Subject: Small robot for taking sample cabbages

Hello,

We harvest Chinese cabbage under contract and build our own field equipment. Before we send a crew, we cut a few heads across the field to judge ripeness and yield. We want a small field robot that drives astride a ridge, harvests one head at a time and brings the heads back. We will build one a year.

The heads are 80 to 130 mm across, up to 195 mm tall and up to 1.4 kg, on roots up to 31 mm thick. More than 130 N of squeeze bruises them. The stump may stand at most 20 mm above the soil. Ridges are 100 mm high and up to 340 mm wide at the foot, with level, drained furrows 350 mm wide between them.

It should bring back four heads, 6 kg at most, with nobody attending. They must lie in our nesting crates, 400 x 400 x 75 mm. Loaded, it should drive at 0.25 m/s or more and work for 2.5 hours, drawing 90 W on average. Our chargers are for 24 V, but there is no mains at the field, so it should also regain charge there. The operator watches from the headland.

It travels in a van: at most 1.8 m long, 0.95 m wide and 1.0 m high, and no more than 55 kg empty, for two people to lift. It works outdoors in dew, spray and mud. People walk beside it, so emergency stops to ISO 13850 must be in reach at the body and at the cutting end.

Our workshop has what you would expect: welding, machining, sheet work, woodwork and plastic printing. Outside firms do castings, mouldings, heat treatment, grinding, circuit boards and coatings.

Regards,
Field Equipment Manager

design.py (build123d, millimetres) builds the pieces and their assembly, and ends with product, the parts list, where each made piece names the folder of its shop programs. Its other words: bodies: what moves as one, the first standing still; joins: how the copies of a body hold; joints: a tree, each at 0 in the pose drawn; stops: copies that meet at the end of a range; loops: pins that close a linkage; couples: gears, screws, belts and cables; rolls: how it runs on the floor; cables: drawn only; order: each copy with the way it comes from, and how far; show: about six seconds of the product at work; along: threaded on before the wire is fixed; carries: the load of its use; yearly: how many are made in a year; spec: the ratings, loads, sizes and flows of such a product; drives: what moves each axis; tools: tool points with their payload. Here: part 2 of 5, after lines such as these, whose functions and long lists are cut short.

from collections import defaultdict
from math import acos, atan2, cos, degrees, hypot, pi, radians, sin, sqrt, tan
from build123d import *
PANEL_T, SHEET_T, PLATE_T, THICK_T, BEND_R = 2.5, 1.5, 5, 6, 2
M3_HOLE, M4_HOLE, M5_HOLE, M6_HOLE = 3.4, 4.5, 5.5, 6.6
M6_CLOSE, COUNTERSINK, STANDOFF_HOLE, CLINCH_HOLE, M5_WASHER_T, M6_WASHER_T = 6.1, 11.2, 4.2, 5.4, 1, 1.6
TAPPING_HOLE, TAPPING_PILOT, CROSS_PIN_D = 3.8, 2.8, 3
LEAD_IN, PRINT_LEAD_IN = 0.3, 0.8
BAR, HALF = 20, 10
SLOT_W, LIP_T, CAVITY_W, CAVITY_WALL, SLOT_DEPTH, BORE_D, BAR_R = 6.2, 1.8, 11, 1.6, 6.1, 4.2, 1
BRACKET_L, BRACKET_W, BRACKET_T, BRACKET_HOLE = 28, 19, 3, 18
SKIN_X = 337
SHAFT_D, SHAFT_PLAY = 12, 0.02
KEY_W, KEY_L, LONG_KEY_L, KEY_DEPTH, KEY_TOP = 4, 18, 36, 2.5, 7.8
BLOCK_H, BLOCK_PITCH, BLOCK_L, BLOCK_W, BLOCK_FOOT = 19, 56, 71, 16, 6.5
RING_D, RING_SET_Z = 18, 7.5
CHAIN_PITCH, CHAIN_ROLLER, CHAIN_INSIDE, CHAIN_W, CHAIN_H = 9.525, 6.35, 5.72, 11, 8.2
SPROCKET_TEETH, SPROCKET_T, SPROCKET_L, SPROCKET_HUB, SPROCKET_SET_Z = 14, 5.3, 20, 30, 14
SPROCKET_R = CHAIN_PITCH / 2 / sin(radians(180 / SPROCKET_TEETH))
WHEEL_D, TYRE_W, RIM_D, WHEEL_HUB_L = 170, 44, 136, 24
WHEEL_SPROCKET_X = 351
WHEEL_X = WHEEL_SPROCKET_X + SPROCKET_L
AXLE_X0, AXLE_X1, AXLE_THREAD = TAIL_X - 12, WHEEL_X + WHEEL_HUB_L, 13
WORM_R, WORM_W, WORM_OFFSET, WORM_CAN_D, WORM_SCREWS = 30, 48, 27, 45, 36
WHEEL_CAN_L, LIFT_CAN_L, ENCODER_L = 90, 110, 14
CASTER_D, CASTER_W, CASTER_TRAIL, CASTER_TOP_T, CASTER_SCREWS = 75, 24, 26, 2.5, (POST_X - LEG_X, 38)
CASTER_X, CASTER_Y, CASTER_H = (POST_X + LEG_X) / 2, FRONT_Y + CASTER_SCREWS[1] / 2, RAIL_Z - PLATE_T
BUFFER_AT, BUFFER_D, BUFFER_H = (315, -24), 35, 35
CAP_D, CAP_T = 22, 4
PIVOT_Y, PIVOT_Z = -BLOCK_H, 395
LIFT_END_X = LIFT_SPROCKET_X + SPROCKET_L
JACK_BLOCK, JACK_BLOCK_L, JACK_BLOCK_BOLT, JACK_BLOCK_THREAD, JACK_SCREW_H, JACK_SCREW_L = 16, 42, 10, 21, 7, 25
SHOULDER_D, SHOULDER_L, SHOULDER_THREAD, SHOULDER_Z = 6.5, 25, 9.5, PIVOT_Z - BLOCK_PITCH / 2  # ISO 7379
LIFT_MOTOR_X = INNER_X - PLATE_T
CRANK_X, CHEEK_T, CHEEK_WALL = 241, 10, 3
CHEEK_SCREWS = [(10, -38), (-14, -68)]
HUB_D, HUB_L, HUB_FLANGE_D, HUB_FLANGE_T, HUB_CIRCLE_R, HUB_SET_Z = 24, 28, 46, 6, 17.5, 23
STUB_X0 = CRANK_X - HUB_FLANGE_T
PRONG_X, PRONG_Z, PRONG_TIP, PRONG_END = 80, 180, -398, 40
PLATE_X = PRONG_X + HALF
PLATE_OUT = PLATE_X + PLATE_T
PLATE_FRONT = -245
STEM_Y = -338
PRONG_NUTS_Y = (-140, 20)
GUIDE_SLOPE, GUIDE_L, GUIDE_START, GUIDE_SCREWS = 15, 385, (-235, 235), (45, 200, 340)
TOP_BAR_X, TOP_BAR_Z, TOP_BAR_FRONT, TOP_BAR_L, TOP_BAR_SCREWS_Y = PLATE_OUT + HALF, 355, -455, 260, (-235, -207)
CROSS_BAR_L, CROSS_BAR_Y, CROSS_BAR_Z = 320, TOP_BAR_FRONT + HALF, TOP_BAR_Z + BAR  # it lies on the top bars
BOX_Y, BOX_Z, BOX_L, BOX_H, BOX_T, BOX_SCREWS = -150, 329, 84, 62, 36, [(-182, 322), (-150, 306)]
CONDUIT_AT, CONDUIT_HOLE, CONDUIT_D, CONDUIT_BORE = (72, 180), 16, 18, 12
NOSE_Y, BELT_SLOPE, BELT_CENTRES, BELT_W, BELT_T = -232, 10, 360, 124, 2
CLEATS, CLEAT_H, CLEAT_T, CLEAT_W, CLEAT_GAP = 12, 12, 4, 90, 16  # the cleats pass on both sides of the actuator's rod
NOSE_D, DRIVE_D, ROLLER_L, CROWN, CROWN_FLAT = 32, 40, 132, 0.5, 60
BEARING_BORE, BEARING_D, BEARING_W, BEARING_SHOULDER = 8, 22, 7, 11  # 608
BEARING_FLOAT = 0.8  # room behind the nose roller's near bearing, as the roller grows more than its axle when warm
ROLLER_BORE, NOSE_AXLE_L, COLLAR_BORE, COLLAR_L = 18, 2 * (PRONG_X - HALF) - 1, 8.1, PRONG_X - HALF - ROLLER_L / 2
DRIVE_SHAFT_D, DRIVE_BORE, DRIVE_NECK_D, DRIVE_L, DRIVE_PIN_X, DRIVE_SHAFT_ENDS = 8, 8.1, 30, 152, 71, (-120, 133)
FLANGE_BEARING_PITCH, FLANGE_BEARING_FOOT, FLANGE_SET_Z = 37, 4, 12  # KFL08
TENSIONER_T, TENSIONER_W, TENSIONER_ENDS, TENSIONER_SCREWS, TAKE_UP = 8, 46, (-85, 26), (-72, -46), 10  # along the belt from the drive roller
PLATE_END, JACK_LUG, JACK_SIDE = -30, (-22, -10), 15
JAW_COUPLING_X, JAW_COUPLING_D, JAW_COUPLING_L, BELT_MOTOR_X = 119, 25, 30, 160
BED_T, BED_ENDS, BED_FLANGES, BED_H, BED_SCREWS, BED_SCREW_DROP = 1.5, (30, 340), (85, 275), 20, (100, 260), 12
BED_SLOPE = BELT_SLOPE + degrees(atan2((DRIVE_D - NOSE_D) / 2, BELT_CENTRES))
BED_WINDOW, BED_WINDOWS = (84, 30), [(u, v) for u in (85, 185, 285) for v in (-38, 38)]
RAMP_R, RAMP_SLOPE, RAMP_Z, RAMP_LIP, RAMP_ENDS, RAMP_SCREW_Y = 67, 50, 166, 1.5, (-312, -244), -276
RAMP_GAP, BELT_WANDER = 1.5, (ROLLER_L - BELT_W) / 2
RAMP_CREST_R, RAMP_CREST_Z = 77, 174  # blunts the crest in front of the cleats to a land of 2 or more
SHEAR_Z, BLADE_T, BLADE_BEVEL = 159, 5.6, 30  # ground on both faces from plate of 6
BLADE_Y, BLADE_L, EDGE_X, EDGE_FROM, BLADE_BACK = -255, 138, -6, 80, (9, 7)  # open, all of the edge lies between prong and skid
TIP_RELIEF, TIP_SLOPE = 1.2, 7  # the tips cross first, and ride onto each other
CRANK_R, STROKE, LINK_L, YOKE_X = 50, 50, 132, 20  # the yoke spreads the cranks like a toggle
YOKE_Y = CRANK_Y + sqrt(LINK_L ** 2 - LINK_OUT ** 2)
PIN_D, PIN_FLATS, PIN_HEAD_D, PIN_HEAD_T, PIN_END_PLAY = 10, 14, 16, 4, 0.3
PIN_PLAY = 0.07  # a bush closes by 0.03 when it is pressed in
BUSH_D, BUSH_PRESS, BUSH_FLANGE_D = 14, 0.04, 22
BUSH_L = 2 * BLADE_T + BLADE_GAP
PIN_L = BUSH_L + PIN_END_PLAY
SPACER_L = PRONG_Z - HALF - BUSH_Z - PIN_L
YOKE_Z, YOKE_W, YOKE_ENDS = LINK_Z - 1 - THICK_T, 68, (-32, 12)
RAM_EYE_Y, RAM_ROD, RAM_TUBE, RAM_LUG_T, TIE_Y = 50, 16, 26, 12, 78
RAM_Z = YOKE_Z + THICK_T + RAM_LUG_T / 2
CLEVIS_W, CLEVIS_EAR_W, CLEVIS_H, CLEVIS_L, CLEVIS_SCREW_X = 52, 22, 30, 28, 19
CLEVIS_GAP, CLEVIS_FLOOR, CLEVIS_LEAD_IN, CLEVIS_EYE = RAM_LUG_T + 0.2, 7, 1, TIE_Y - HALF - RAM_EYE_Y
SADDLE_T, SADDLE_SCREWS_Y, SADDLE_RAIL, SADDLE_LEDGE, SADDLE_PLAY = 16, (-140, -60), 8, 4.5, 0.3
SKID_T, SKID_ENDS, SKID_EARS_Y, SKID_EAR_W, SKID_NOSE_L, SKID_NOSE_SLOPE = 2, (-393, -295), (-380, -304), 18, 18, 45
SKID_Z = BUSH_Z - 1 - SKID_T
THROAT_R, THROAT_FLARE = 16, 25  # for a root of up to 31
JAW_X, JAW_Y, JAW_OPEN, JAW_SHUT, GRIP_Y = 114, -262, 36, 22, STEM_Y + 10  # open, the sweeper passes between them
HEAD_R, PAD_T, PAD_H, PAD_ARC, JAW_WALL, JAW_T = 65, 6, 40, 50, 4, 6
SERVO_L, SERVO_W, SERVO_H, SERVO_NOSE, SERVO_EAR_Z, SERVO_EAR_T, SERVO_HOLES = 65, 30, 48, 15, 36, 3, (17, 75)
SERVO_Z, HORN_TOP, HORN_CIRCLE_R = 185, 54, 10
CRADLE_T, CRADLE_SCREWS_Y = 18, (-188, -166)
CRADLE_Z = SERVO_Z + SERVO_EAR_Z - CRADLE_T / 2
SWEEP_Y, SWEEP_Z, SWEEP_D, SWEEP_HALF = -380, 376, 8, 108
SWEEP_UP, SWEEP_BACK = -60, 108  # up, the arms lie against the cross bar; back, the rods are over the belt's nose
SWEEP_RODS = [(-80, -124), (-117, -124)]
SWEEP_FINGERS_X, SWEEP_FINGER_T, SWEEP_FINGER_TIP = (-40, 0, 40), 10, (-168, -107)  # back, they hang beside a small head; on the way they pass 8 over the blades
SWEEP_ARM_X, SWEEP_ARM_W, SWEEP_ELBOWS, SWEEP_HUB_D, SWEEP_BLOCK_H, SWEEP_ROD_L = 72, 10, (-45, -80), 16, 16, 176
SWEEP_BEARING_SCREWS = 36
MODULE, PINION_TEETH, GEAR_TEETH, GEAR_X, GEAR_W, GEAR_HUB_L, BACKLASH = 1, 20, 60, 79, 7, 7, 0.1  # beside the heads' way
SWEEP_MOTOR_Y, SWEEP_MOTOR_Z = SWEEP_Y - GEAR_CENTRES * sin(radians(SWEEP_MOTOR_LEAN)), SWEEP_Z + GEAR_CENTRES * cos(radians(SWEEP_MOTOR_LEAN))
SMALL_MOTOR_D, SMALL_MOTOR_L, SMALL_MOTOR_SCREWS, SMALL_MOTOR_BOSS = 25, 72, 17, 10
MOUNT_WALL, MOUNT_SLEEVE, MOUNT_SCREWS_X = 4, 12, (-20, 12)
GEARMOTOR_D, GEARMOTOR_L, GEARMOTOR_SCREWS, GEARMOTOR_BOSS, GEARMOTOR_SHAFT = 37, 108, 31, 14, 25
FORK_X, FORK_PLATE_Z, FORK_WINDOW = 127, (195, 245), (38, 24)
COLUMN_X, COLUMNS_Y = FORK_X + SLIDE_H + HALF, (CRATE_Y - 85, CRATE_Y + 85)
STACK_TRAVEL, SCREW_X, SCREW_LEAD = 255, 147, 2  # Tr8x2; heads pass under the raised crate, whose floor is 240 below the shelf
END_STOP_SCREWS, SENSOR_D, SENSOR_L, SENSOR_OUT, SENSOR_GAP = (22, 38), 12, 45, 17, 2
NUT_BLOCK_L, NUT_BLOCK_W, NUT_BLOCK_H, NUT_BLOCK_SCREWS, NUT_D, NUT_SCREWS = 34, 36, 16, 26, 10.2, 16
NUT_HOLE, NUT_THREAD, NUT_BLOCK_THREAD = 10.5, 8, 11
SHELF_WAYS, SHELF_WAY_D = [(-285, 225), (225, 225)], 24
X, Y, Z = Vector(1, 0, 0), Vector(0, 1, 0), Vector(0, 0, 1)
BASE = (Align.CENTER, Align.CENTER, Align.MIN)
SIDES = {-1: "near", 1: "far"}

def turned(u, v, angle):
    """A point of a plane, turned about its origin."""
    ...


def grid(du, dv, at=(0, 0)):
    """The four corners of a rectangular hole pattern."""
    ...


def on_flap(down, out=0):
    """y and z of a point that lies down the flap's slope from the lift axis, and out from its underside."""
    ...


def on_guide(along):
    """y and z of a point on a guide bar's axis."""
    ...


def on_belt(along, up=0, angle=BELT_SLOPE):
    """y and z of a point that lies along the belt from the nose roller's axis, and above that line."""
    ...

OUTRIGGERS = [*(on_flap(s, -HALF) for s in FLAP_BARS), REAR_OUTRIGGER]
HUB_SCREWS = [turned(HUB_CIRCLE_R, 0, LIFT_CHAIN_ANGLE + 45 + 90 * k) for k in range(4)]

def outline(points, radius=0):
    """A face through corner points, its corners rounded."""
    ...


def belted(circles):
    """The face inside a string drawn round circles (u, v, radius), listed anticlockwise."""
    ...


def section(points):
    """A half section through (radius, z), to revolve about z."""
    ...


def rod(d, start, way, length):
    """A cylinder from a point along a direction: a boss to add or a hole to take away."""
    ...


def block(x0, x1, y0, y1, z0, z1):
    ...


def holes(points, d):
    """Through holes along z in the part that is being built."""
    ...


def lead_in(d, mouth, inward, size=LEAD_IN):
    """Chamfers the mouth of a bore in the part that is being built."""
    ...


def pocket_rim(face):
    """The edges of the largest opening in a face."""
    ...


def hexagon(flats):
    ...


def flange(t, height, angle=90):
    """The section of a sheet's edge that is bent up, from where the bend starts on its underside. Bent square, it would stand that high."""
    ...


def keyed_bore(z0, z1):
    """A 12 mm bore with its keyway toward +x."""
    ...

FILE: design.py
def make_end_stop():
    """Holds an end switch, and has a lug that the fork plate meets at z = 0. Origin: on the side of a column."""
    reach, half = FORK_X - PLATE_T - 1 - COLUMN_X, SENSOR_D + 2
    with BuildPart() as p:
        add(block(-HALF, HALF, 0, 2 * SENSOR_OUT + 4, -half, half))
        add(block(reach, 0, 2 * SENSOR_OUT - 6, 2 * SENSOR_OUT + 4, -half, 0))
        add(block(-HALF, HALF, 0, PLATE_T, 0, END_STOP_SCREWS[-1] + 7))
        add(rod(SENSOR_D + 0.4, (-HALF, SENSOR_OUT, 0), X, BAR), mode=Mode.SUBTRACT)
        lead_in(SENSOR_D + 0.4, (HALF, SENSOR_OUT, 0), -X, PRINT_LEAD_IN)
        add([rod(M5_HOLE, (0, 0, z), Y, PLATE_T) for z in END_STOP_SCREWS], mode=Mode.SUBTRACT)
    return p.part


def make_nut_block():
    """Origin: the lead screw's axis on the top face."""
    back = FORK_X - SCREW_X
    with BuildPart() as p:
        add(block(back, back + NUT_BLOCK_L, -NUT_BLOCK_W / 2, NUT_BLOCK_W / 2, -NUT_BLOCK_H, 0))
        holes([(0, 0)], NUT_HOLE)
        lead_in(NUT_HOLE, (0, 0, 0), -Z)
        holes([(s * NUT_SCREWS / 2, 0) for s in SIDES], 2.5)
        add([rod(3, (s * NUT_SCREWS / 2, 0, 0), -Z, NUT_THREAD) for s in SIDES], mode=Mode.SUBTRACT)
        for d, depth in ((4, NUT_BLOCK_THREAD), (3.3, NUT_BLOCK_THREAD + 3)):
            add([rod(d, (back, s * NUT_BLOCK_SCREWS / 2, -NUT_BLOCK_H / 2), X, depth) for s in SIDES], mode=Mode.SUBTRACT)
    return p.part


# ---------------------------------------------------------------- shafts and hubs
SPROCKET_KEY = SPROCKET_L / 2 + 1
MOTOR_KEY_X = LIFT_MOTOR_X - WORM_W / 2
# name: length, middles of the keyways by their length, depth of the M5 thread in the far end
SHAFTS = {
    "Axle": (AXLE_X1 - AXLE_X0, {KEY_L: [WHEEL_SPROCKET_X + SPROCKET_L / 2 - AXLE_X0, WHEEL_X + SPROCKET_KEY - AXLE_X0]}, AXLE_THREAD),
    "Stub shaft": (LIFT_END_X - STUB_X0, {KEY_L: [HUB_L / 2, LIFT_END_X - STUB_X0 - SPROCKET_KEY]}, 0),
    "Jackshaft": (2 * LIFT_END_X, {KEY_L: [SPROCKET_KEY, 2 * LIFT_END_X - SPROCKET_KEY], LONG_KEY_L: [LIFT_END_X + MOTOR_KEY_X]}, 0),
}


def make_shaft(name):
    length, keys, thread = SHAFTS[name]
    with BuildPart() as p:
        Cylinder((SHAFT_D - SHAFT_PLAY) / 2, length, align=BASE)
        chamfer(p.edges().filter_by(GeomType.CIRCLE), 0.8)
        with BuildSketch(Plane.YZ.offset(SHAFT_D / 2 - KEY_DEPTH)):
            for key_length, middles in keys.items():
                with Locations(*[(0, z) for z in middles]):
                    SlotOverall(key_length, KEY_W, rotation=90)
        extrude(amount=KEY_DEPTH, mode=Mode.SUBTRACT)
        if thread:
            add([rod(5, (0, 0, length), -Z, thread), rod(BORE_D, (0, 0, length), -Z, thread + 3)], mode=Mode.SUBTRACT)
    return p.part


SWEEP_PINS = [-SWEEP_ARM_X - THICK_T / 2, SWEEP_ARM_X + THICK_T / 2, GEAR_X + GEAR_W + GEAR_HUB_L / 2]
# name: diameter, ends, cross pins
PINNED_SHAFTS = {"Sweeper shaft": (SWEEP_D, (-SWEEP_HALF, SWEEP_HALF), SWEEP_PINS), "Drive shaft": (DRIVE_SHAFT_D, DRIVE_SHAFT_ENDS, [DRIVE_PIN_X])}


def make_pinned_shaft(name):
    d, (start, end), pins = PINNED_SHAFTS[name]
    with BuildPart() as p:
        add(rod(d - SHAFT_PLAY, (0, 0, start), Z, end - start))
        chamfer(p.edges().filter_by(GeomType.CIRCLE), 0.5)
        add([rod(CROSS_PIN_D, (-d, 0, z), X, 2 * d) for z in pins], mode=Mode.SUBTRACT)
    return p.part


def make_hub():
    with BuildPart() as p:
        revolve(section([(0, 0), (HUB_FLANGE_D / 2 - 0.5, 0), (HUB_FLANGE_D / 2, 0.5), (HUB_FLANGE_D / 2, HUB_FLANGE_T), (HUB_D / 2, HUB_FLANGE_T),
                         (HUB_D / 2, HUB_L - 1), (HUB_D / 2 - 1, HUB_L), (0, HUB_L)]))
        add(keyed_bore(0, HUB_L), mode=Mode.SUBTRACT)
        lead_in(SHAFT_D, (0, 0, 0), Z)
        lead_in(SHAFT_D, (0, 0, HUB_L), -Z)
        holes([turned(HUB_CIRCLE_R, 0, 45 + 90 * k) for k in range(4)], 4)
        add(rod(4, (0, 0, HUB_SET_Z), Y, HUB_D), mode=Mode.SUBTRACT)
    return p.part


def make_wheel_cap():
    r, hole = CAP_D / 2, M5_HOLE / 2
    with BuildPart() as p:
        revolve(section([(hole, 0), (r, 0), (r, CAP_T - 1), (r - 1, CAP_T), (hole, CAP_T)]))
    return p.part


# ---------------------------------------------------------------- picker
CRANK_BARS = [(y - PIVOT_Y, z - PIVOT_Z) for y, z in OUTRIGGERS]


def make_crank_plate():
    """Takes the lift's torque from a hub to three outriggers. Drawn in y and z about the lift axis."""
    with BuildPart() as p:
        extrude(belted([(0, 0, 24), (*CRANK_BARS[1], 14), (*CRANK_BARS[2], 14)]), PLATE_T)
        holes([(0, 0)], HUB_D + 0.3)
        holes(HUB_SCREWS, M4_HOLE)
        holes(CRANK_BARS, M5_HOLE)
        holes(CHEEK_SCREWS, TAPPING_HOLE)
    return p.part


def make_cheek():
    """A hollow shield over the near crank plate. Drawn like it, open toward +z."""
    rims = [(0, 0, 26), (-94, -58, 27), (-48, -80, 38), (2, -68, 32), (*CRANK_BARS[2], 16)]
    with BuildPart() as p:
        extrude(belted(rims), CHEEK_T)
        fillet(p.edges().group_by(Axis.Z)[0], 4)
        extrude(Pos(0, 0, CHEEK_WALL) * belted([(u, v, r - CHEEK_WALL) for u, v, r in rims]), CHEEK_T, mode=Mode.SUBTRACT)
        add([rod(10, (u, v, 1), Z, CHEEK_T - 1) for u, v in CHEEK_SCREWS])
        add([rod(TAPPING_PILOT, (u, v, 1.4), Z, CHEEK_T) for u, v in CHEEK_SCREWS], mode=Mode.SUBTRACT)
        holes([(0, 0)], HUB_D + 0.4)
        lead_in(HUB_D + 0.4, (0, 0, CHEEK_WALL), -Z, PRINT_LEAD_IN)
    return p.part


TENSIONER_TAPS = [on_belt(BELT_CENTRES + u) for u in TENSIONER_SCREWS]
BED_HOLES = [on_belt(u, NOSE_D / 2 - BED_SCREW_DROP, BED_SLOPE) for u in BED_SCREWS]


def make_picker_plate(side):
    low, high, end = PRONG_Z - HALF, TOP_BAR_Z + HALF, BELT_CENTRES + PLATE_END
    lug = [(TIE_Y - 26, low), (TIE_Y - 11, RAM_Z - 11), (TIE_Y + 11, RAM_Z - 11)]
    crest = [on_flap(-6, -20), on_flap(0, 0)] if side > 0 else [on_flap(28, 4)]
    rim = [(PLATE_FRONT, low), *lug, on_belt(end, -26), on_belt(end, 30), (108, 338), (30, 368), *crest, on_flap(135, 4 * (side < 0)), (-196, 348), (-196, high), (PLATE_FRONT, high)]
    windows = [[(-120, 196), (6, 196), (6, 284), (-120, 250)], [(22, 254), (74, 264), (80, 304), (22, 288)], [(-230, 256), (-136, 282), (-230, 328)],
               [(-232, 196), (-202, 196), (-202, 232), (-232, 242)], [(-26, 300), (76, 326), (40, 334), (-18, 334)], [(34, 194), (58, 198), (58, 216), (34, 216)]]
    with BuildPart() as p:
        extrude(outline(rim, 4), PLATE_T)
        for window in windows:
            extrude(outline(window, 3), PLATE_T, mode=Mode.SUBTRACT)
        holes([(y, PRONG_Z) for y in (NOSE_Y, *PRONG_NUTS_Y)] + [(TIE_Y, RAM_Z)] + [on_guide(s) for s in GUIDE_SCREWS] + OUTRIGGERS, M5_HOLE)
        holes([(y, TOP_BAR_Z) for y in TOP_BAR_SCREWS_Y] + [(y, CRADLE_Z) for y in CRADLE_SCREWS_Y], M5_HOLE)
        holes(BED_HOLES + BOX_SCREWS, M4_HOLE)
        holes([CONDUIT_AT], CONDUIT_HOLE)
        holes(TENSIONER_TAPS, 5)
    return p.part


def make_conduit():
    """Takes two cables across the picker, under the belt. Its ends sit in both picker plates."""
    bore, spigot, end = CONDUIT_BORE / 2, CONDUIT_HOLE / 2 - 0.2, PLATE_OUT + 3
    half = [(CONDUIT_D / 2, PLATE_X - 0.3), (spigot, PLATE_X - 0.3), (spigot, end - 0.5), (spigot - 0.5, end), (bore + 0.6, end), (bore, end - 2)]
    with BuildPart() as p:
        revolve(section([(u, -v) for u, v in reversed(half)] + half))
    return p.part


def make_ramp():
    """Leads the cut head up to the belt, and reaches between the cleats like a comb. Drawn in its place on the picker."""
    inside, deck, nose = PRONG_X - HALF - 0.3, PRONG_Z + HALF, NOSE_D / 2 + BELT_T + RAMP_GAP
    lip, top, (front, rear) = RAMP_Z + RAMP_LIP, deck + PLATE_T, RAMP_ENDS
    bowl = section([(0, RAMP_Z), (RAMP_R, RAMP_Z), (RAMP_R, lip), (RAMP_R + (top - lip) / tan(radians(RAMP_SLOPE)), top), (0, top)])
    lane_x, lane_w = CLEAT_GAP / 2 - BELT_WANDER, (CLEAT_W - CLEAT_GAP) / 2 + 2 * BELT_WANDER
    crest = rod(2 * RAMP_CREST_R, (0, front, RAMP_CREST_Z + RAMP_CREST_R), Y, rear - front)
    with BuildPart() as p:
        add(block(-inside, inside, front, rear, RAMP_Z, top))
        revolve(Pos(0, STEM_Y) * bowl, Axis((0, STEM_Y, 0), Z), mode=Mode.SUBTRACT)
        add(rod(2 * nose, (-inside, NOSE_Y, PRONG_Z), X, 2 * inside), mode=Mode.SUBTRACT)
        for s in SIDES:
            add(rod(2 * (nose + CLEAT_H), (s * lane_x, NOSE_Y, PRONG_Z), X * s, lane_w), mode=Mode.SUBTRACT)
            add(crest & block(*sorted((s * lane_x, s * (lane_x + lane_w))), front, rear, RAMP_Z, top), mode=Mode.SUBTRACT)
            add(block(*sorted((s * inside, s * PLATE_X)), RAMP_SCREW_Y - HALF, RAMP_SCREW_Y + HALF, deck, top))
        holes([(s * PRONG_X, RAMP_SCREW_Y) for s in SIDES], M5_HOLE)
    return p.part


def make_tensioner(side):
    """Carries a bearing of the drive shaft, and on the far side the motor. A jack screw in its lug bears on the picker plate's end.
    Origin: on the shaft's axis and the plate's outside; x runs along the belt."""
    half, face = TENSIONER_W / 2, BELT_MOTOR_X - PLATE_OUT
    with BuildPart() as p:
        extrude(outline([(TENSIONER_ENDS[0], -12), (PLATE_END, -half), (TENSIONER_ENDS[1], -half), (TENSIONER_ENDS[1], half), (PLATE_END, half), (TENSIONER_ENDS[0], 12)], 8), TENSIONER_T)
        add(block(*JACK_LUG, JACK_SIDE - 7, JACK_SIDE + 7, -PLATE_T - 4, 0))
        if side > 0:
            add(block(-16, 16, -half, half, TENSIONER_T, face))
            add(block(-16, 16, MOUNT_WALL - half, half - MOUNT_WALL, TENSIONER_T, face - MOUNT_WALL), mode=Mode.SUBTRACT)
            holes([(0, s * GEARMOTOR_SCREWS / 2) for s in SIDES], M3_HOLE)
            add([rod(6.5, (0, s * GEARMOTOR_SCREWS / 2, 0), Z, TENSIONER_T) for s in SIDES], mode=Mode.SUBTRACT)  # for the driver
        holes([(0, 0)], GEARMOTOR_BOSS + 0.3)
        holes([(s * FLANGE_BEARING_PITCH / 2, 0) for s in SIDES], M4_HOLE)
        with BuildSketch():
            with Locations(*[(u, 0) for u in TENSIONER_SCREWS]):
                SlotCenterToCenter(TAKE_UP, M5_HOLE)
        extrude(amount=TENSIONER_T, mode=Mode.SUBTRACT)
        jack = Vector(JACK_LUG[0], JACK_SIDE, -PLATE_T / 2)
        add([rod(5, jack, X, 7), rod(M4_HOLE, jack, X, JACK_LUG[1] - JACK_LUG[0])], mode=Mode.SUBTRACT)  # for an M4 insert
    return p.part


def make_slider_bed():
    """Carries the belt's upper run. Drawn upside down, x along the belt from the nose roller."""
    flat, (start, end) = PLATE_X - BEND_R - BED_T, BED_FLANGES
    half = [(BED_ENDS[0], ROLLER_L / 2), (start - HALF, ROLLER_L / 2), (start, flat), (end, flat), (end + HALF, ROLLER_L / 2), (BED_ENDS[1], ROLLER_L / 2)]
    side = flange(BED_T, BED_H)
    with BuildPart() as p:
        extrude(outline(half + [(u, -v) for u, v in reversed(half)]), BED_T)
        with BuildSketch():
            with Locations(*BED_WINDOWS):
                RectangleRounded(*BED_WINDOW, 8)
        extrude(amount=BED_T, mode=Mode.SUBTRACT)
        for s in SIDES:
            extrude(Plane((start, s * flat, 0), Y * s, X * s) * side, end - start, dir=X)
        add([rod(CLINCH_HOLE, (u, -PLATE_X, BED_SCREW_DROP), Y, 2 * PLATE_X) for u in BED_SCREWS], mode=Mode.SUBTRACT)
    return p.part


def crowned(d):
    return [(d / 2 - CROWN / 2, -ROLLER_L / 2), (d / 2, -CROWN_FLAT / 2), (d / 2, CROWN_FLAT / 2), (d / 2 - CROWN / 2, ROLLER_L / 2)]


SEAT_D = BEARING_D - 0.08


def bearing_seat(end, depth):
    """From the bore out to the mouth of a seat for a 608 bearing in the roller's end at that z."""
    way = 1 if end > 0 else -1
    return [(ROLLER_BORE / 2, end - way * depth), (SEAT_D / 2, end - way * depth), (SEAT_D / 2, end - way * 0.5), (SEAT_D / 2 + 0.5, end)]


def make_nose_roller():
    with BuildPart() as p:
        revolve(section(bearing_seat(-ROLLER_L / 2, BEARING_W + BEARING_FLOAT) + crowned(NOSE_D) + bearing_seat(ROLLER_L / 2, BEARING_W)[::-1]))
    return p.part


def make_drive_roller():
    end, neck, bore = DRIVE_L / 2, DRIVE_NECK_D / 2, DRIVE_BORE / 2
    half = [(neck, ROLLER_L / 2), (neck, end), (bore + 0.5, end), (bore, end - 0.5)]
    with BuildPart() as p:
        revolve(section([*((u, -v) for u, v in reversed(half)), *crowned(DRIVE_D), *half]))
        add(rod(CROSS_PIN_D, (-neck, 0, DRIVE_PIN_X), X, 2 * neck), mode=Mode.SUBTRACT)
    return p.part


JOURNAL_D = BEARING_BORE + 0.005  # k5


def make_nose_axle():
    end, shoulder, r = NOSE_AXLE_L / 2, ROLLER_L / 2 - BEARING_W, JOURNAL_D / 2
    half = [(BEARING_SHOULDER / 2, shoulder), (r, shoulder), (r, end - 0.4), (r - 0.4, end), (2.5, end), (2.5, end - AXLE_THREAD), (BORE_D / 2, end - AXLE_THREAD), (BORE_D / 2, end - AXLE_THREAD - 3), (0, end - AXLE_THREAD - 3)]
    with BuildPart() as p:
        revolve(section([(u, -v) for u, v in reversed(half)] + half))
    return p.part


def make_nose_collar():
    """Sits on the nose axle, between a bearing's inner ring and a prong."""
    with BuildPart() as p:
        Cylinder(BEARING_SHOULDER / 2, COLLAR_L, align=BASE)
        holes([(0, 0)], COLLAR_BORE)
    return p.part


CRANK_PIN = (0, CRANK_R)


def make_blade(bevel=True):
    """Drawn open, about its pivot, flat face down. The other blade is the same piece turned over."""
    heel, tip = BLADE_BACK
    with BuildPart() as p:
        with BuildSketch():
            add(belted([(0, 0, 13), (*CRANK_PIN, 12)]))
            add(outline([(-HALF, 0), (-HALF, 18 - EDGE_FROM), (EDGE_X, 4 - EDGE_FROM), (EDGE_X, -BLADE_L), (tip, -BLADE_L), (heel, -CRANK_R), (heel, 0)], 2))
        extrude(amount=BLADE_T)
        holes([(0, 0), CRANK_PIN], BUSH_D)
        if bevel:
            wedge = outline([(EDGE_X, 0), (EDGE_X + BLADE_T / tan(radians(BLADE_BEVEL)), BLADE_T), (EDGE_X, BLADE_T)])
            extrude(Plane.XZ.offset(EDGE_FROM) * wedge, BLADE_L, dir=-Y, mode=Mode.SUBTRACT)
            extrude(Plane.YZ * outline([(-BLADE_L, 0), (TIP_RELIEF / tan(radians(TIP_SLOPE)) - BLADE_L, 0), (-BLADE_L, TIP_RELIEF)]), HALF, both=True, mode=Mode.SUBTRACT)
    return p.part


SKID_EDGE, SKID_EAR_H = PLATE_X - BEND_R, PRONG_Z + HALF - SKID_Z


def make_skid():
    """Rides on the ridge, and sheathes the open blades from below and in front. Its throat backs the root while they cut."""
    (front, rear), inside = SKID_ENDS, PRONG_X - HALF
    apex = STEM_Y + THROAT_R / cos(radians(THROAT_FLARE))
    half = [(inside, apex - inside * tan(radians(THROAT_FLARE))), (inside, front), (SKID_EDGE, front), (SKID_EDGE, rear)]
    ear, nose = flange(SKID_T, SKID_EAR_H), flange(SKID_T, SKID_NOSE_L + BEND_R + SKID_T, SKID_NOSE_SLOPE)
    with BuildPart() as p:
        extrude(outline([(0, apex), *half, *((-u, v) for u, v in reversed(half))]), SKID_T)
        fillet(p.edges().filter_by(Axis.Z).filter_by_position(Axis.X, -1, 1), THROAT_R)
        for s in SIDES:
            extrude(Plane((s * (inside + SKID_EDGE) / 2, front, 0), -Y, -X) * nose, (SKID_EDGE - inside) / 2, both=True)
            for y in SKID_EARS_Y:
                extrude(Plane((s * SKID_EDGE, y, 0), X * s, Y * -s) * ear, SKID_EAR_W / 2, both=True)
        add([rod(M5_HOLE, (-PLATE_OUT, y, PRONG_Z - SKID_Z), X, 2 * PLATE_OUT) for y in SKID_EARS_Y], mode=Mode.SUBTRACT)
    return p.part


def make_blade_bush():
    bore, r, flange = PIN_D / 2, (BUSH_D + BUSH_PRESS) / 2, BLADE_T - BUSH_L
    with BuildPart() as p:
        revolve(section([(bore, flange), (BUSH_FLANGE_D / 2, flange), (BUSH_FLANGE_D / 2, 0), (r, 0), (r, BLADE_T - 0.3), (r - 0.3, BLADE_T), (bore, BLADE_T)]))
        lead_in(PIN_D, (0, 0, BLADE_T), -Z)
        lead_in(PIN_D, (0, 0, flange), Z)
    return p.part


def make_yoke_bush():
    bore, r = PIN_D / 2, (BUSH_D + BUSH_PRESS) / 2
    with BuildPart() as p:
        revolve(section([(bore, 0), (r, 0), (r, BUSH_L - 0.3), (r - 0.3, BUSH_L), (bore, BUSH_L)]))
        lead_in(PIN_D, (0, 0, BUSH_L), -Z)
    return p.part


def make_pivot_pin(flats=True):
    """Tapped M6: a screw draws its end against a link or a spacer while a thin spanner holds its hexagon, and the bush runs free under its head."""
    r, head, top = (PIN_D - PIN_PLAY) / 2, PIN_HEAD_D / 2, PIN_L + PIN_HEAD_T
    with BuildPart() as p:
        revolve(section([(3, 0), (r - 0.3, 0), (r, 0.3), (r, PIN_L), (head, PIN_L), (head, top - 0.5), (head - 0.5, top), (3, top)]))
        if flats:
            extrude(hexagon(PIN_FLATS), top, mode=Mode.INTERSECT)
    return p.part


def make_blade_spacer():
    with BuildPart() as p:
        Cylinder(BAR / 2, SPACER_L, align=BASE)
        holes([(0, 0)], M6_CLOSE)
    return p.part


def make_yoke():
    """A crosshead: its short edges run between the saddle's rails, which take the side load of one blade."""
    front, rear = YOKE_ENDS
    with BuildPart() as p:
        extrude(outline([(-YOKE_W / 2, front), (YOKE_W / 2, front), (YOKE_W / 2, rear), (-YOKE_W / 2, rear)], 3), THICK_T)
        holes([(s * YOKE_X, 0) for s in SIDES], BUSH_D)
        for s in SIDES:
            lead_in(BUSH_D, (s * YOKE_X, 0, 0), Z)
        holes([(0, 0)], M6_CLOSE)
    return p.part


def make_link():
    with BuildPart() as p:
        with BuildSketch():
            SlotCenterToCenter(LINK_L, 18, rotation=90)
        extrude(amount=PLATE_T)
        holes([(0, s * LINK_L / 2) for s in SIDES], M6_CLOSE)
    return p.part

def make_clevis():
    """Origin: its seat on the prong tie, level with the actuator's axis; the ears point to +z."""
    with BuildPart() as p:
        Box(CLEVIS_W, CLEVIS_H, PLATE_T, align=BASE)
        Box(CLEVIS_EAR_W, CLEVIS_H, CLEVIS_L, align=BASE)
        add(block(-CLEVIS_W, CLEVIS_W, -CLEVIS_GAP / 2, CLEVIS_GAP / 2, CLEVIS_FLOOR, CLEVIS_L), mode=Mode.SUBTRACT)
        chamfer(p.edges().group_by(Axis.Z)[-1].filter_by(Axis.X).sort_by(Axis.Y)[1:3], CLEVIS_LEAD_IN)
        holes([(s * CLEVIS_SCREW_X, 0) for s in SIDES], M5_HOLE)
        add(rod(M6_CLOSE, (0, -CLEVIS_H, CLEVIS_EYE), Y, 2 * CLEVIS_H), mode=Mode.SUBTRACT)
    return p.part


def make_saddle():
    """Hangs under both prongs, carries the actuator's tube and guides the yoke. Its origin lies on the actuator's axis."""
    (arm, beam), t, ring = SADDLE_SCREWS_Y, SADDLE_T / 2, RAM_TUBE / 2 + 4
    top, floor = PRONG_Z - HALF - RAM_Z, YOKE_Z - SADDLE_PLAY - RAM_Z
    low, high = floor - SADDLE_LEDGE, YOKE_Z + THICK_T - RAM_Z
    way, nose = YOKE_W / 2 + SADDLE_PLAY, YOKE_Y - STROKE + YOKE_ENDS[0] - 2
    with BuildPart() as p:
        add(block(-way - SADDLE_RAIL, way + SADDLE_RAIL, nose - SADDLE_RAIL, beam + t, low, high))
        add(block(-PLATE_X, PLATE_X, arm - t, arm + t, low, high))
        add([block(-way, way, nose, beam - t, floor, high), block(SADDLE_LEDGE - way, way - SADDLE_LEDGE, nose, beam - t, low, high)], mode=Mode.SUBTRACT)
        add([block(s * PRONG_X - HALF, s * PRONG_X + HALF, arm - t, arm + t, low, top) for s in SIDES])
        add([block(-PLATE_X, PLATE_X, beam - t, beam + t, top - BAR, top), block(-ring - 4, ring + 4, beam - t, beam + t, -ring, ring)])
        with BuildSketch(Plane.XZ.offset(-beam)):
            RectangleRounded(RAM_TUBE + 0.4, RAM_TUBE + 0.4, 3)
        extrude(amount=t, both=True, mode=Mode.SUBTRACT)
        chamfer(pocket_rim(p.faces().sort_by(Axis.Y)[-1]), PRINT_LEAD_IN)
        holes([(s * PRONG_X, y) for s in SIDES for y in SADDLE_SCREWS_Y], M5_HOLE)
        add([rod(10.5, (s * PRONG_X, arm, top - BAR), -Z, BAR) for s in SIDES], mode=Mode.SUBTRACT)
    return p.part


SERVO_MIDDLE = SERVO_L / 2 - SERVO_NOSE


def make_cradle():
    """Holds a jaw servo beside the picker plate. Drawn about the servo's output, and turned over for the near side."""
    back, end = PLATE_OUT - JAW_X, CRADLE_SCREWS_Y[-1] - JAW_Y + 10
    with BuildPart() as p:
        extrude(outline([(back, -SERVO_NOSE - 12), (-back, -SERVO_NOSE - 12), (-back, SERVO_L - SERVO_NOSE + 12), (back + 16, end), (back, end)], 2), CRADLE_T / 2, both=True)
        with Locations((0, SERVO_MIDDLE)):
            Box(SERVO_W + 0.6, SERVO_L + 0.6, CRADLE_T, mode=Mode.SUBTRACT)
        chamfer([edge for k in (0, -1) for edge in pocket_rim(p.faces().sort_by(Axis.Z)[k])], 0.5)
        holes(grid(*SERVO_HOLES, (0, SERVO_MIDDLE)), TAPPING_PILOT)
        add([rod(6, (back, y - JAW_Y, 0), X, 12) for y in CRADLE_SCREWS_Y], mode=Mode.SUBTRACT)  # for M5 inserts
    return p.part


def cup(inner, outer):
    """A sector of a ring about the head's axis, facing it from +x."""
    with BuildSketch() as s:
        Circle(outer)
        Circle(inner, mode=Mode.SUBTRACT)
        add(outline([(0, 0), turned(2 * outer, 0, -PAD_ARC / 2), turned(2 * outer, 0, PAD_ARC / 2)]), mode=Mode.INTERSECT)
    return s.sketch


HEAD_FROM_JAW = (-JAW_X, GRIP_Y - JAW_Y)


def make_jaw(side):
    """Drawn gripping a head, about the servo's horn, which it lies on."""
    wall = Pos(*HEAD_FROM_JAW) * cup(HEAD_R + PAD_T, HEAD_R + PAD_T + JAW_WALL)
    rib = Pos(*HEAD_FROM_JAW) * cup(HEAD_R + PAD_T, HEAD_R + PAD_T + JAW_WALL + 6)
    with BuildPart() as p:
        extrude(belted([(0, 0, 15), (HEAD_FROM_JAW[0] + HEAD_R + PAD_T + 12, HEAD_FROM_JAW[1], 9)]), JAW_T)
        extrude(rib, JAW_T)
        extrude(wall, PAD_H - JAW_T, dir=-Z)
        holes([turned(HORN_CIRCLE_R, 0, 90 * k) for k in range(4)], M3_HOLE)
        if side < 0:
            mirror(about=Plane.YZ, mode=Mode.REPLACE)
    return p.part


def make_jaw_pad():
    sector = cup(HEAD_R, HEAD_R + PAD_T)
    with BuildPart() as p:
        extrude(sector, PAD_H)
    return p.part


# ---------------------------------------------------------------- sweeper
def make_sweeper_arm():
    """Drawn in y and z about the shaft. Between its elbows it is cranked to lie flat under the cross bar."""
    r = SWEEP_ARM_W / 2
    spine = [(0, 0), *(turned(u, CROSS_BAR_Z - HALF - SWEEP_Z - r, -SWEEP_UP) for u in SWEEP_ELBOWS), SWEEP_RODS[0]]
    with BuildPart() as p:
        with BuildSketch():
            Circle(SWEEP_HUB_D / 2)
            for a, b in zip(spine, spine[1:]):
                add(belted([(*a, r), (*b, r)]))
            add(belted([(*SWEEP_RODS[1], 6), (*SWEEP_RODS[0], 6)]))
        extrude(amount=THICK_T)
        holes([(0, 0)], SWEEP_D)
        lead_in(SWEEP_D, (0, 0, THICK_T), -Z)
        holes(SWEEP_RODS, M4_HOLE)
        add(rod(CROSS_PIN_D, (-SWEEP_HUB_D / 2, 0, THICK_T / 2), X, SWEEP_HUB_D), mode=Mode.SUBTRACT)
    return p.part


SWEEP_ROD_PITCH = SWEEP_RODS[0][0] - SWEEP_RODS[1][0]


def make_sweeper_shoe():
    with BuildPart() as p:
        with BuildSketch():
            RectangleRounded(SWEEP_ROD_PITCH + 16, SWEEP_BLOCK_H, 4)
        extrude(amount=THICK_T)
        holes([(s * SWEEP_ROD_PITCH / 2, 0) for s in SIDES], M4_HOLE)
    return p.part


def make_sweeper_finger():
    """Cut from rubber sheet; both rods hold it, so that it can't turn. Drawn in y and z about the shaft."""
    with BuildPart() as p:
        extrude(belted([(*SWEEP_FINGER_TIP, 4), (*SWEEP_RODS[1], 8), (*SWEEP_RODS[0], 8)]), SWEEP_FINGER_T)
        holes(SWEEP_RODS, M4_HOLE)
    return p.part


def make_sweeper_bearing():
    """A blind bearing for the sweeper shaft, on a top bar. Drawn about the shaft, which enters at -z."""
    foot, half = TOP_BAR_Z + HALF - SWEEP_Z, SWEEP_BEARING_SCREWS / 2
    with BuildPart() as p:
        with BuildSketch():
            Circle(9)
            add(outline([(-9, 0), (-9, foot + PLATE_T), (-half - 7, foot + PLATE_T), (-half - 7, foot), (half + 7, foot), (half + 7, foot + PLATE_T), (9, foot + PLATE_T), (9, 0)]))
        extrude(amount=HALF, both=True)
        add([rod(M5_HOLE, (s * half, foot, 0), Y, PLATE_T) for s in SIDES], mode=Mode.SUBTRACT)
        add(rod(SWEEP_D + 0.3, (0, 0, -HALF), Z, SWEEP_HALF - PLATE_OUT + 0.4), mode=Mode.SUBTRACT)
        lead_in(SWEEP_D + 0.3, (0, 0, -HALF), Z, PRINT_LEAD_IN)
    return p.part


def make_motor_mount():
    """A sleeve round the gearbox, on a foot that is screwed to the cross bar on both sides of it. Drawn in y and z about the motor's face."""
    bar, top, r = CROSS_BAR_Y - SWEEP_MOTOR_Y, CROSS_BAR_Z + HALF - SWEEP_MOTOR_Z, SMALL_MOTOR_D / 2 + 3
    with BuildPart() as p:
        with BuildSketch(Plane.XY.offset(-MOUNT_SLEEVE)):
            Circle(r)
            add(outline([(bar - HALF, top), (0, top), (0, r - 1), (-6, r - 2), (bar - HALF, top + PLATE_T + 3)]))
        extrude(amount=MOUNT_SLEEVE + MOUNT_WALL)
        add(block(bar - HALF, bar + HALF, top, top + PLATE_T, MOUNT_SCREWS_X[0] - 8, MOUNT_SCREWS_X[1] + 8))
        add(rod(SMALL_MOTOR_D + 0.4, (0, 0, 0), -Z, MOUNT_SLEEVE), mode=Mode.SUBTRACT)
        lead_in(SMALL_MOTOR_D + 0.4, (0, 0, -MOUNT_SLEEVE), Z, PRINT_LEAD_IN)
        holes([(0, 0)], SMALL_MOTOR_BOSS + 0.3)
        holes([(0, s * SMALL_MOTOR_SCREWS / 2) for s in SIDES], M3_HOLE)
        add([rod(M5_HOLE, (bar, top, x), Y, PLATE_T) for x in MOUNT_SCREWS_X], mode=Mode.SUBTRACT)
    return p.part


def gear_face(teeth):
    """Involute teeth of 20 degrees, one of them on +x."""
    pitch = MODULE * teeth / 2
    base, root, tip = pitch * cos(radians(20)), pitch - 1.25 * MODULE, pitch + MODULE
    involute = lambda r: degrees(sqrt(max(r * r / base / base - 1, 0)) - atan2(sqrt(max(r * r - base * base, 0)), base))
    half = lambda r: 90 / teeth - degrees(BACKLASH / 2 / pitch) + involute(pitch) - involute(r)
    foot, edges = max(root, base), []
    for k in range(teeth):
        at = lambda r, side, step=0: Vector(*turned(r, 0, 360 * (k + step) / teeth + side * half(r)))
        edges += [Edge.make_three_point_arc(at(foot, s), at(pitch, s), at(tip, s)) for s in SIDES] + [Edge.make_line(at(root, s), at(foot, s)) for s in SIDES if foot > root]
        edges += [Edge.make_line(at(tip, -1), at(tip, 1)), Edge.make_line(at(root, 1), at(root, -1, 1))]
    return Face(Wire(edges))


def make_gear(teeth, bore, pinned):
    """Its hub has a cross pin, or a set screw for the flat of a motor's shaft."""
    middle = Vector(0, 0, GEAR_W + GEAR_HUB_L / 2)
    with BuildPart() as p:
        extrude(gear_face(teeth), GEAR_W)
        add(rod(SWEEP_HUB_D, (0, 0, GEAR_W), Z, GEAR_HUB_L))
        holes([(0, 0)], bore)
        lead_in(bore, (0, 0, GEAR_W + GEAR_HUB_L), -Z)
        add(rod(CROSS_PIN_D, middle - X * SWEEP_HUB_D, X, 2 * SWEEP_HUB_D) if pinned else rod(4, middle, X, SWEEP_HUB_D), mode=Mode.SUBTRACT)
    return p.part


# ---------------------------------------------------------------- bought: fasteners
BUTTON_HEADS = {3: (5.7, 1.65, 2), 4: (7.6, 2.2, 2.5), 5: (9.5, 2.75, 3), 6: (10.5, 3.3, 4)}  # ISO 7380: across, high, key
NUTS = {4: (7, 3.2, 5), 5: (8, 4.7, 6.2), 6: (10, 5.2, 7)}  # ISO 10511: flats, hexagon, overall


def make_button_screw(d, length):
    across, high, key = BUTTON_HEADS[d]
    with BuildPart() as p:
        revolve(section([(0, -length), (d / 2, -length), (d / 2, 0), (across / 2, 0), (across / 2, 0.15 * high), (0.4 * across, 0.65 * high), (0.22 * across, high), (0, high)]))
        extrude(Pos(0, 0, 0.4 * high) * hexagon(key), high, mode=Mode.SUBTRACT)
    return p.part


CAP_HEADS = {3: (5.5, 2.5), 5: (8.5, 4)}  # ISO 4762: across, key


def make_cap_screw(d, length):
    across, key = CAP_HEADS[d]
    with BuildPart() as p:
        revolve(section([(0, -length), (d / 2, -length), (d / 2, 0), (across / 2, 0), (across / 2, d), (0, d)]))
        extrude(Pos(0, 0, 0.45 * d) * hexagon(key), d, mode=Mode.SUBTRACT)
    return p.part


def make_shoulder_screw():
    r, end = SHOULDER_D / 2 - 0.01, -SHOULDER_L - SHOULDER_THREAD
    with BuildPart() as p:
        revolve(section([(0, end), (2.5, end), (2.5, -SHOULDER_L), (r, -SHOULDER_L), (r, 0), (5, 0), (5, 4.5), (0, 4.5)]))
        extrude(Pos(0, 0, 2) * hexagon(3), 3, mode=Mode.SUBTRACT)
    return p.part


def make_jack_screw():
    with BuildPart() as p:
        extrude(hexagon(10), 4)
        add(rod(6, (0, 0, 0), -Z, JACK_SCREW_L))
    return p.part


def make_countersunk_screw(length):
    with BuildPart() as p:
        revolve(section([(0, -length), (2.5, -length), (2.5, -3.1), (5.6, 0), (0, 0)]))
        extrude(hexagon(3), -2.2, mode=Mode.SUBTRACT)
    return p.part


def make_tapping_screw():
    with BuildPart() as p:
        revolve(section([(0, -13), (0.4, -13), (1.75, -10.2), (1.75, 0), (3.3, 0), (3.3, 1.7), (2.25, 2.9), (0, 2.9)]))
    return p.part


def make_threaded_rod(d, length):
    """Also a set screw."""
    with BuildPart() as p:
        add(rod(d, (0, 0, 0), -Z, length))
    return p.part


def make_cross_pin(length):
    r, c = CROSS_PIN_D / 2, CROSS_PIN_D / 10
    with BuildPart() as p:
        revolve(section([(0, 0), (r - c, 0), (r, c), (r, length - c), (r - c, length), (0, length)]))
    return p.part


def make_lock_nut(d):
    flats, high, overall = NUTS[d]
    with BuildPart() as p:
        extrude(hexagon(flats), high)
        Cylinder(0.46 * flats, overall, align=BASE)
        holes([(0, 0)], d)
    return p.part


def make_plain_nut(d, flats, high):
    with BuildPart() as p:
        extrude(hexagon(flats), high)
        holes([(0, 0)], d)
    return p.part


def make_ring(bore, outside, z0, z1):
    """A washer, insert, standoff or bearing ring."""
    with BuildPart() as p:
        add(rod(outside, (0, 0, z0), Z, z1 - z0))
        holes([(0, 0)], bore)
    return p.part


def make_clinch_nut():
    with BuildPart() as p:
        revolve(section([(2, -0.9), (CLINCH_HOLE / 2, -0.9), (CLINCH_HOLE / 2, 0), (3.95, 0), (3.95, 2), (2, 2)]))
    return p.part


def make_slot_nut(d):
    """Origin: on the profile's face; it slides along x, and a sprung ball on the slot's floor keeps it where it is put."""
    half = [(2.9, -0.5), (2.9, -LIP_T), (4.9, -LIP_T), (4.9, -3.4), (3.2, -5.1)]
    with BuildPart() as p:
        extrude(Plane.YZ * outline(half + [(-u, v) for u, v in reversed(half)]), 5, both=True)
        add(Solid.make_cone(1, 0.4, 0.95, Plane((3.8, 0, -5.1), X, -Z)))  # the ball
        holes([(0, 0)], d)
    return p.part


def make_bracket():
    """Its legs run along x and z."""
    length, t = BRACKET_L, BRACKET_T
    with BuildPart() as p:
        extrude(Plane.XZ * outline([(0, 0), (length, 0), (length, t), (t, length), (0, length)]), BRACKET_W / 2, both=True)
        add(block(t, length, 2 - BRACKET_W / 2, BRACKET_W / 2 - 2, t, length), mode=Mode.SUBTRACT)
        with BuildSketch(Plane.XY, Plane((0, 0, 0), Z, X)):
            SlotCenterPoint(((HALF + BRACKET_HOLE) / 2, 0), (BRACKET_HOLE, 0), M5_HOLE)
        extrude(amount=t, mode=Mode.SUBTRACT)
    return p.part


def make_key(length):
    """Origin: on the shaft's axis, which is z."""
    with BuildPart() as p:
        with BuildSketch(Plane.YZ.offset(SHAFT_D / 2 - KEY_DEPTH)):
            SlotOverall(length, KEY_W, rotation=90)
        extrude(amount=KEY_W)
    return p.part


# ---------------------------------------------------------------- bought: bearings, chains, wheels
def make_pillow_block():
    """Origin: the shaft's axis, z; the foot lies toward -y."""
    with BuildPart() as p:
        add(block(-BLOCK_L / 2, BLOCK_L / 2, -BLOCK_H, BLOCK_FOOT - BLOCK_H, -BLOCK_W / 2, BLOCK_W / 2))
        add([block(-18, 18, -BLOCK_H, 0, -5, 5), rod(36, (0, 0, -5), Z, 10)])
        add([rod(RING_D + 0.2, (0, 0, -BLOCK_W), Z, 2 * BLOCK_W), rod(24.2, (0, 0, -3.1), Z, 6.2)], mode=Mode.SUBTRACT)
        add([rod(6.6, (s * BLOCK_PITCH / 2, 0, 0), -Y, BLOCK_H) for s in SIDES], mode=Mode.SUBTRACT)
    return p.part


def make_pillow_ring():
    with BuildPart() as p:
        add([rod(RING_D, (0, 0, -5), Z, 15), rod(24, (0, 0, -3), Z, 6)])
        holes([(0, 0)], SHAFT_D)
        add(rod(3, (0, 0, RING_SET_Z), Y, RING_D), mode=Mode.SUBTRACT)
    return p.part


def make_flange_bearing():
    with BuildPart() as p:
        extrude(belted([(-FLANGE_BEARING_PITCH / 2, 0, 5.5), (0, 0, 13.5), (FLANGE_BEARING_PITCH / 2, 0, 5.5), (0, 0.01, 13.5)]), FLANGE_BEARING_FOOT)
        Cylinder(13.5, 9, align=BASE)
        holes([(0, 0)], 13.2)
        add(rod(18.2, (0, 0, 2.4), Z, 4.7), mode=Mode.SUBTRACT)
        holes([(s * FLANGE_BEARING_PITCH / 2, 0) for s in SIDES], 4.8)
    return p.part


def make_flange_ring():
    with BuildPart() as p:
        add([rod(13, (0, 0, 1), Z, 13.5), rod(18, (0, 0, 2.5), Z, 4.5)])
        holes([(0, 0)], 8)
        add(rod(3, (0, 0, FLANGE_SET_Z), Y, 7), mode=Mode.SUBTRACT)
    return p.part


def make_sprocket():
    """A tooth gap and the keyway lie on +x, the set screw on +y."""
    seat = CHAIN_ROLLER / 2 + 0.03
    gap = belted([(SPROCKET_R, 0, seat), (SPROCKET_R + 4, 0, seat + 1.8)])
    with BuildPart() as p:
        with BuildSketch():
            Circle(SPROCKET_R + 1.8)
            with PolarLocations(0, SPROCKET_TEETH):
                add(gap, mode=Mode.SUBTRACT)
        extrude(amount=SPROCKET_T)
        Cylinder(SPROCKET_HUB / 2, SPROCKET_L, align=BASE)
        add([*keyed_bore(0, SPROCKET_L), rod(4, (0, 0, SPROCKET_SET_Z), Y, SPROCKET_HUB)], mode=Mode.SUBTRACT)
    return p.part


def make_chain(span):
    """Round two sprockets that stand span pitches apart along x."""
    centres, wrap = span * CHAIN_PITCH, SPROCKET_TEETH // 2
    half = [(k * CHAIN_PITCH - centres / 2, -SPROCKET_R) for k in range(span)]
    half += [(centres / 2 + u, v) for u, v in (turned(0, -SPROCKET_R, 180 * k / wrap) for k in range(wrap))]
    pins = [Vector(centres / 2 + s * u, s * v) for s in (1, -1) for u, v in half]

    def edge(way):
        """One edge of the link plates: widest at each pin, waisted between."""
        points = []
        for a, b, c in zip([pins[-1], *pins], pins, [*pins[1:], pins[0]]):
            out, step = (c - a).normalized().cross(Z) * way, (c - b)
            points += [b + out * CHAIN_H / 2 - step * 0.17, b + out * CHAIN_H / 2 + step * 0.17, b + step / 2 + step.normalized().cross(Z) * way * 2.9]
        return Wire.make_polygon(points)

    plates = Face(edge(1), [edge(-1)])
    with BuildPart() as p:
        for s in SIDES:
            extrude(Pos(0, 0, s * CHAIN_INSIDE / 2) * plates, (CHAIN_W - CHAIN_INSIDE) / 2, dir=Z * s)
        add([rod(CHAIN_ROLLER, pin - Z * 4, Z, 8) for pin in pins])
    return p.part


def make_rim():
    """A deep dish, open toward +z."""
    r, z0, z1 = RIM_D / 2, -4, TYRE_W - 4
    with BuildPart() as p:
        revolve(section([(0, 0), (14, 0), (14, 5), (r - 3, 5), (r - 3, z0), (r, z0), (r, z1), (r - 4, z1), (r - 7, 16), (r - 13, 8), (18, 8), (14, 12), (14, WHEEL_HUB_L), (0, WHEEL_HUB_L)]))
        holes([turned(38, 0, 30 + 60 * k) for k in range(6)], 16)
        add(keyed_bore(0, WHEEL_HUB_L), mode=Mode.SUBTRACT)
    return p.part


def make_tyre():
    r, z0, z1 = WHEEL_D / 2, -4, TYRE_W - 4
    with BuildPart() as p:
        revolve(section([(RIM_D / 2, z0), (r - 7, z0), (r - 2, z0 + 3), (r, z0 + 9), (r, z1 - 9), (r - 2, z1 - 3), (r - 7, z1), (RIM_D / 2, z1)]))
        for z, start in ((z0, 0), (z1 - 17, 9)):  # staggered tread
            with PolarLocations(0, 20, start):
                add(block(r - 3, r + 1, -2, 2, z, z + 17), mode=Mode.SUBTRACT)
    return p.part


def make_caster_top():
    with BuildPart() as p:
        revolve(section([(0, -16), (9, -16), (9, -13.1), (5, -13.1), (5, -6.9), (19, -6.9), (19, -CASTER_TOP_T), (0, -CASTER_TOP_T)]))
        with BuildSketch():
            RectangleRounded(CASTER_SCREWS[0] + 14, CASTER_SCREWS[1] + 14, 5)
        extrude(amount=-CASTER_TOP_T)
        holes(grid(*CASTER_SCREWS), 6.2)
    return p.part


def make_buffer():
    """Keeps the panels' corner off what the robot drives against."""
    with BuildPart() as p:
        Cylinder(BUFFER_D / 2, BUFFER_H, align=BASE)
        fillet(p.edges().group_by(Axis.Z)[-1], 6)
        add(rod(6, (0, 0, 0), Z, 9), mode=Mode.SUBTRACT)
    return p.part


def make_grommet():
    r = SHELF_WAY_D / 2
    with BuildPart() as p:
        revolve(section([(r - 3, -2), (r + 1, -2), (r + 1.5, 0), (r, 0), (r, SHEET_T), (r + 2, SHEET_T), (r + 2, SHEET_T + 2), (r - 3, SHEET_T + 2)]))
    return p.part


def make_caster_fork():
    """It trails toward +y."""
    drop, inside = CASTER_D / 2 - CASTER_H, CASTER_W / 2 + 2
    leg = Plane.YZ * belted([(-10, -16, 5), (CASTER_TRAIL, drop, 9), (26, -16, 5)])
    with BuildPart() as p:
        add([rod(42, (0, 0, -13), Z, 6), block(-inside - 2.5, inside + 2.5, -12, 28, -13, -10)])
        for s in SIDES:
            extrude(Pos(s * inside, 0, 0) * leg, 2.5, dir=X * s)
        add([rod(8, (-inside - 5, CASTER_TRAIL, drop), X, 2 * inside + 10), *(rod(14, (s * (CASTER_W / 2 + 0.2), CASTER_TRAIL, drop), X * s, 2) for s in SIDES)])
        holes([(0, 0)], 10.2)
    return p.part


def make_caster_wheel():
    r, w = CASTER_D / 2, CASTER_W / 2
    half = [(4.05, w), (9, w), (11, w - 4), (r - 10, w - 4), (r - 8, w), (r - 3, w), (r, w - 5)]
    with BuildPart() as p:
        revolve(section([(u, -v) for u, v in half] + half[::-1]))
    return p.part


def make_belt():
    """Round the nose roller at the origin and the drive roller on +x, with its cleats; the pin of its lacing pulls out"""
    loop = lambda more: belted([(0, 0, NOSE_D / 2 + more), (BELT_CENTRES, 0, DRIVE_D / 2 + more)])
    nose, drive, t = NOSE_D / 2 + BELT_T, DRIVE_D / 2 + BELT_T, CLEAT_T / 2
    pitch, lanes = (2 * BELT_CENTRES + pi * (nose + drive)) / CLEATS, [sorted((s * CLEAT_GAP / 2, s * CLEAT_W / 2)) for s in SIDES]
    with BuildPart() as p:
        extrude(loop(BELT_T), BELT_W / 2, both=True)
        add([block(-nose - CLEAT_H, BELT_CENTRES + drive + CLEAT_H, -t, t, *lane) for lane in lanes])
        for x in (k * pitch - pi * nose / 2 for k in range(1, CLEATS // 2)):
            tip = nose + (drive - nose) * x / BELT_CENTRES + CLEAT_H
            add([block(x - t, x + t, -tip, tip, *lane) for lane in lanes])
        extrude(loop(0), BELT_W / 2, both=True, mode=Mode.SUBTRACT)
    return p.part


# ---------------------------------------------------------------- bought: drives. Origin: the output on the mounting face; the case lies toward -z
def make_worm_case(can, hollow):
    """The motor stands along +x beside the output."""
    with BuildPart() as p:
        add([rod(2 * WORM_R + 2, (0, 0, 0), -Z, WORM_W), rod(24, (0, 0, 0), Z, 3)])
        add(rod(30, (-WORM_R, WORM_OFFSET, -WORM_W / 2), X, 2 * WORM_R + 4))
        add([rod(WORM_CAN_D, (WORM_R + 2, WORM_OFFSET, -WORM_W / 2), X, can), rod(34, (WORM_R + 2 + can, WORM_OFFSET, -WORM_W / 2), X, ENCODER_L)])
        add([rod(5, (u, v, 0), -Z, 10) for u, v in grid(WORM_SCREWS, WORM_SCREWS)], mode=Mode.SUBTRACT)
        add([rod(20.1 if hollow else SHAFT_D + 0.1, (0, 0, 3), -Z, WORM_W + 3 if hollow else 36), rod(30.2, (0, 0, -13.9), -Z, 16.2)], mode=Mode.SUBTRACT)
    return p.part


def make_worm_shaft():
    face = WHEEL_SPROCKET_X - SKIN_X
    with BuildPart() as p:
        add([rod(SHAFT_D, (0, 0, -30), Z, 30 + face + SPROCKET_L), rod(30, (0, 0, -14), -Z, 16)])
        add(block(0, SHAFT_D / 2 - KEY_DEPTH + KEY_W, -KEY_W / 2, KEY_W / 2, face + 1, face + 1 + KEY_L))
    return p.part


def make_worm_sleeve():
    with BuildPart() as p:
        add([rod(20, (0, 0, 2), -Z, WORM_W + 3), rod(30, (0, 0, -14), -Z, 16)])
        add(keyed_bore(-WORM_W - 1, 2), mode=Mode.SUBTRACT)
    return p.part


def make_gearmotor(d, length, screws, boss, shaft):
    """Gearbox, motor and encoder cap in line."""
    with BuildPart() as p:
        revolve(section([(0, -length), (d / 2 - 3, -length), (d / 2 - 3, 12 - length), (d / 2 - 0.6, 12 - length), (d / 2 - 0.6, -0.35 * length), (d / 2, -0.35 * length), (d / 2, 0), (boss / 2, 0), (boss / 2, 2.5), (0, 2.5)]))
        add([rod(3, (s * screws / 2, 0, 0), -Z, 7) for s in SIDES], mode=Mode.SUBTRACT)
        add([rod(shaft + 0.1, (0, 0, 3), -Z, 15), rod(shaft + 3.1, (0, 0, -7.9), -Z, 4.2)], mode=Mode.SUBTRACT)
    return p.part


def make_motor_shaft(d, length):
    """Its flat faces +x."""
    with BuildPart() as p:
        add([rod(d, (0, 0, -12), Z, length + 12), rod(d + 3, (0, 0, -8), -Z, 4)])
        add(block(d / 2 - 0.5, d, -d, d, 5, length), mode=Mode.SUBTRACT)
    return p.part


def make_servo():
    """Origin: under the output, on the bottom of the case."""
    with BuildPart() as p:
        with Locations((0, SERVO_MIDDLE)):
            Box(SERVO_W, SERVO_L, SERVO_H, align=BASE)
        fillet(p.edges().filter_by(Axis.Z), 2)
        with Locations((0, SERVO_MIDDLE, SERVO_EAR_Z)):
            Box(SERVO_W - 2, SERVO_HOLES[1] + 8, SERVO_EAR_T, align=BASE)
        holes(grid(*SERVO_HOLES, (0, SERVO_MIDDLE)), 4.2)
        add([rod(8.1, (0, 0, SERVO_H), -Z, 10), rod(16.1, (0, 0, SERVO_H - 5.9), -Z, 4.2)], mode=Mode.SUBTRACT)
    return p.part


def make_servo_horn():
    with BuildPart() as p:
        add([rod(8, (0, 0, SERVO_H - 10), Z, 12), rod(16, (0, 0, SERVO_H - 10), Z, 4), rod(27, (0, 0, HORN_TOP), -Z, 4.5)])
        add([rod(3, (*turned(HORN_CIRCLE_R, 0, 90 * k), HORN_TOP), -Z, 4.5) for k in range(4)], mode=Mode.SUBTRACT)
    return p.part


RAM_L = RAM_EYE_Y - YOKE_Y


def make_ram():
    """Origin: the rear eye; the rod leaves toward -y, and the motor lies beside the tube."""
    tube = RAM_L - 17
    with BuildPart() as p:
        with BuildSketch(Plane.XZ.offset(14)):
            with Locations((18, 0)):
                SlotCenterToCenter(36, 38)
        extrude(amount=24)
        with BuildSketch(Plane.XZ.offset(14)):
            RectangleRounded(RAM_TUBE, RAM_TUBE, 3)
        extrude(amount=tube - 14)
        add([rod(34, (36, -38, 0), -Y, 62), rod(18, (0, 0, -RAM_LUG_T / 2), Z, RAM_LUG_T), block(-9, 9, -14, 0, -RAM_LUG_T / 2, RAM_LUG_T / 2)])
        holes([(0, 0)], 6.1)
        add(rod(RAM_ROD + 0.1, (0, -tube, 0), Y, tube - 39.9), mode=Mode.SUBTRACT)
        extrude(Plane((49, -26, 0), Y, X) * hexagon(5), 6, mode=Mode.SUBTRACT)  # a key in it winds the blades open after a stop
    return p.part
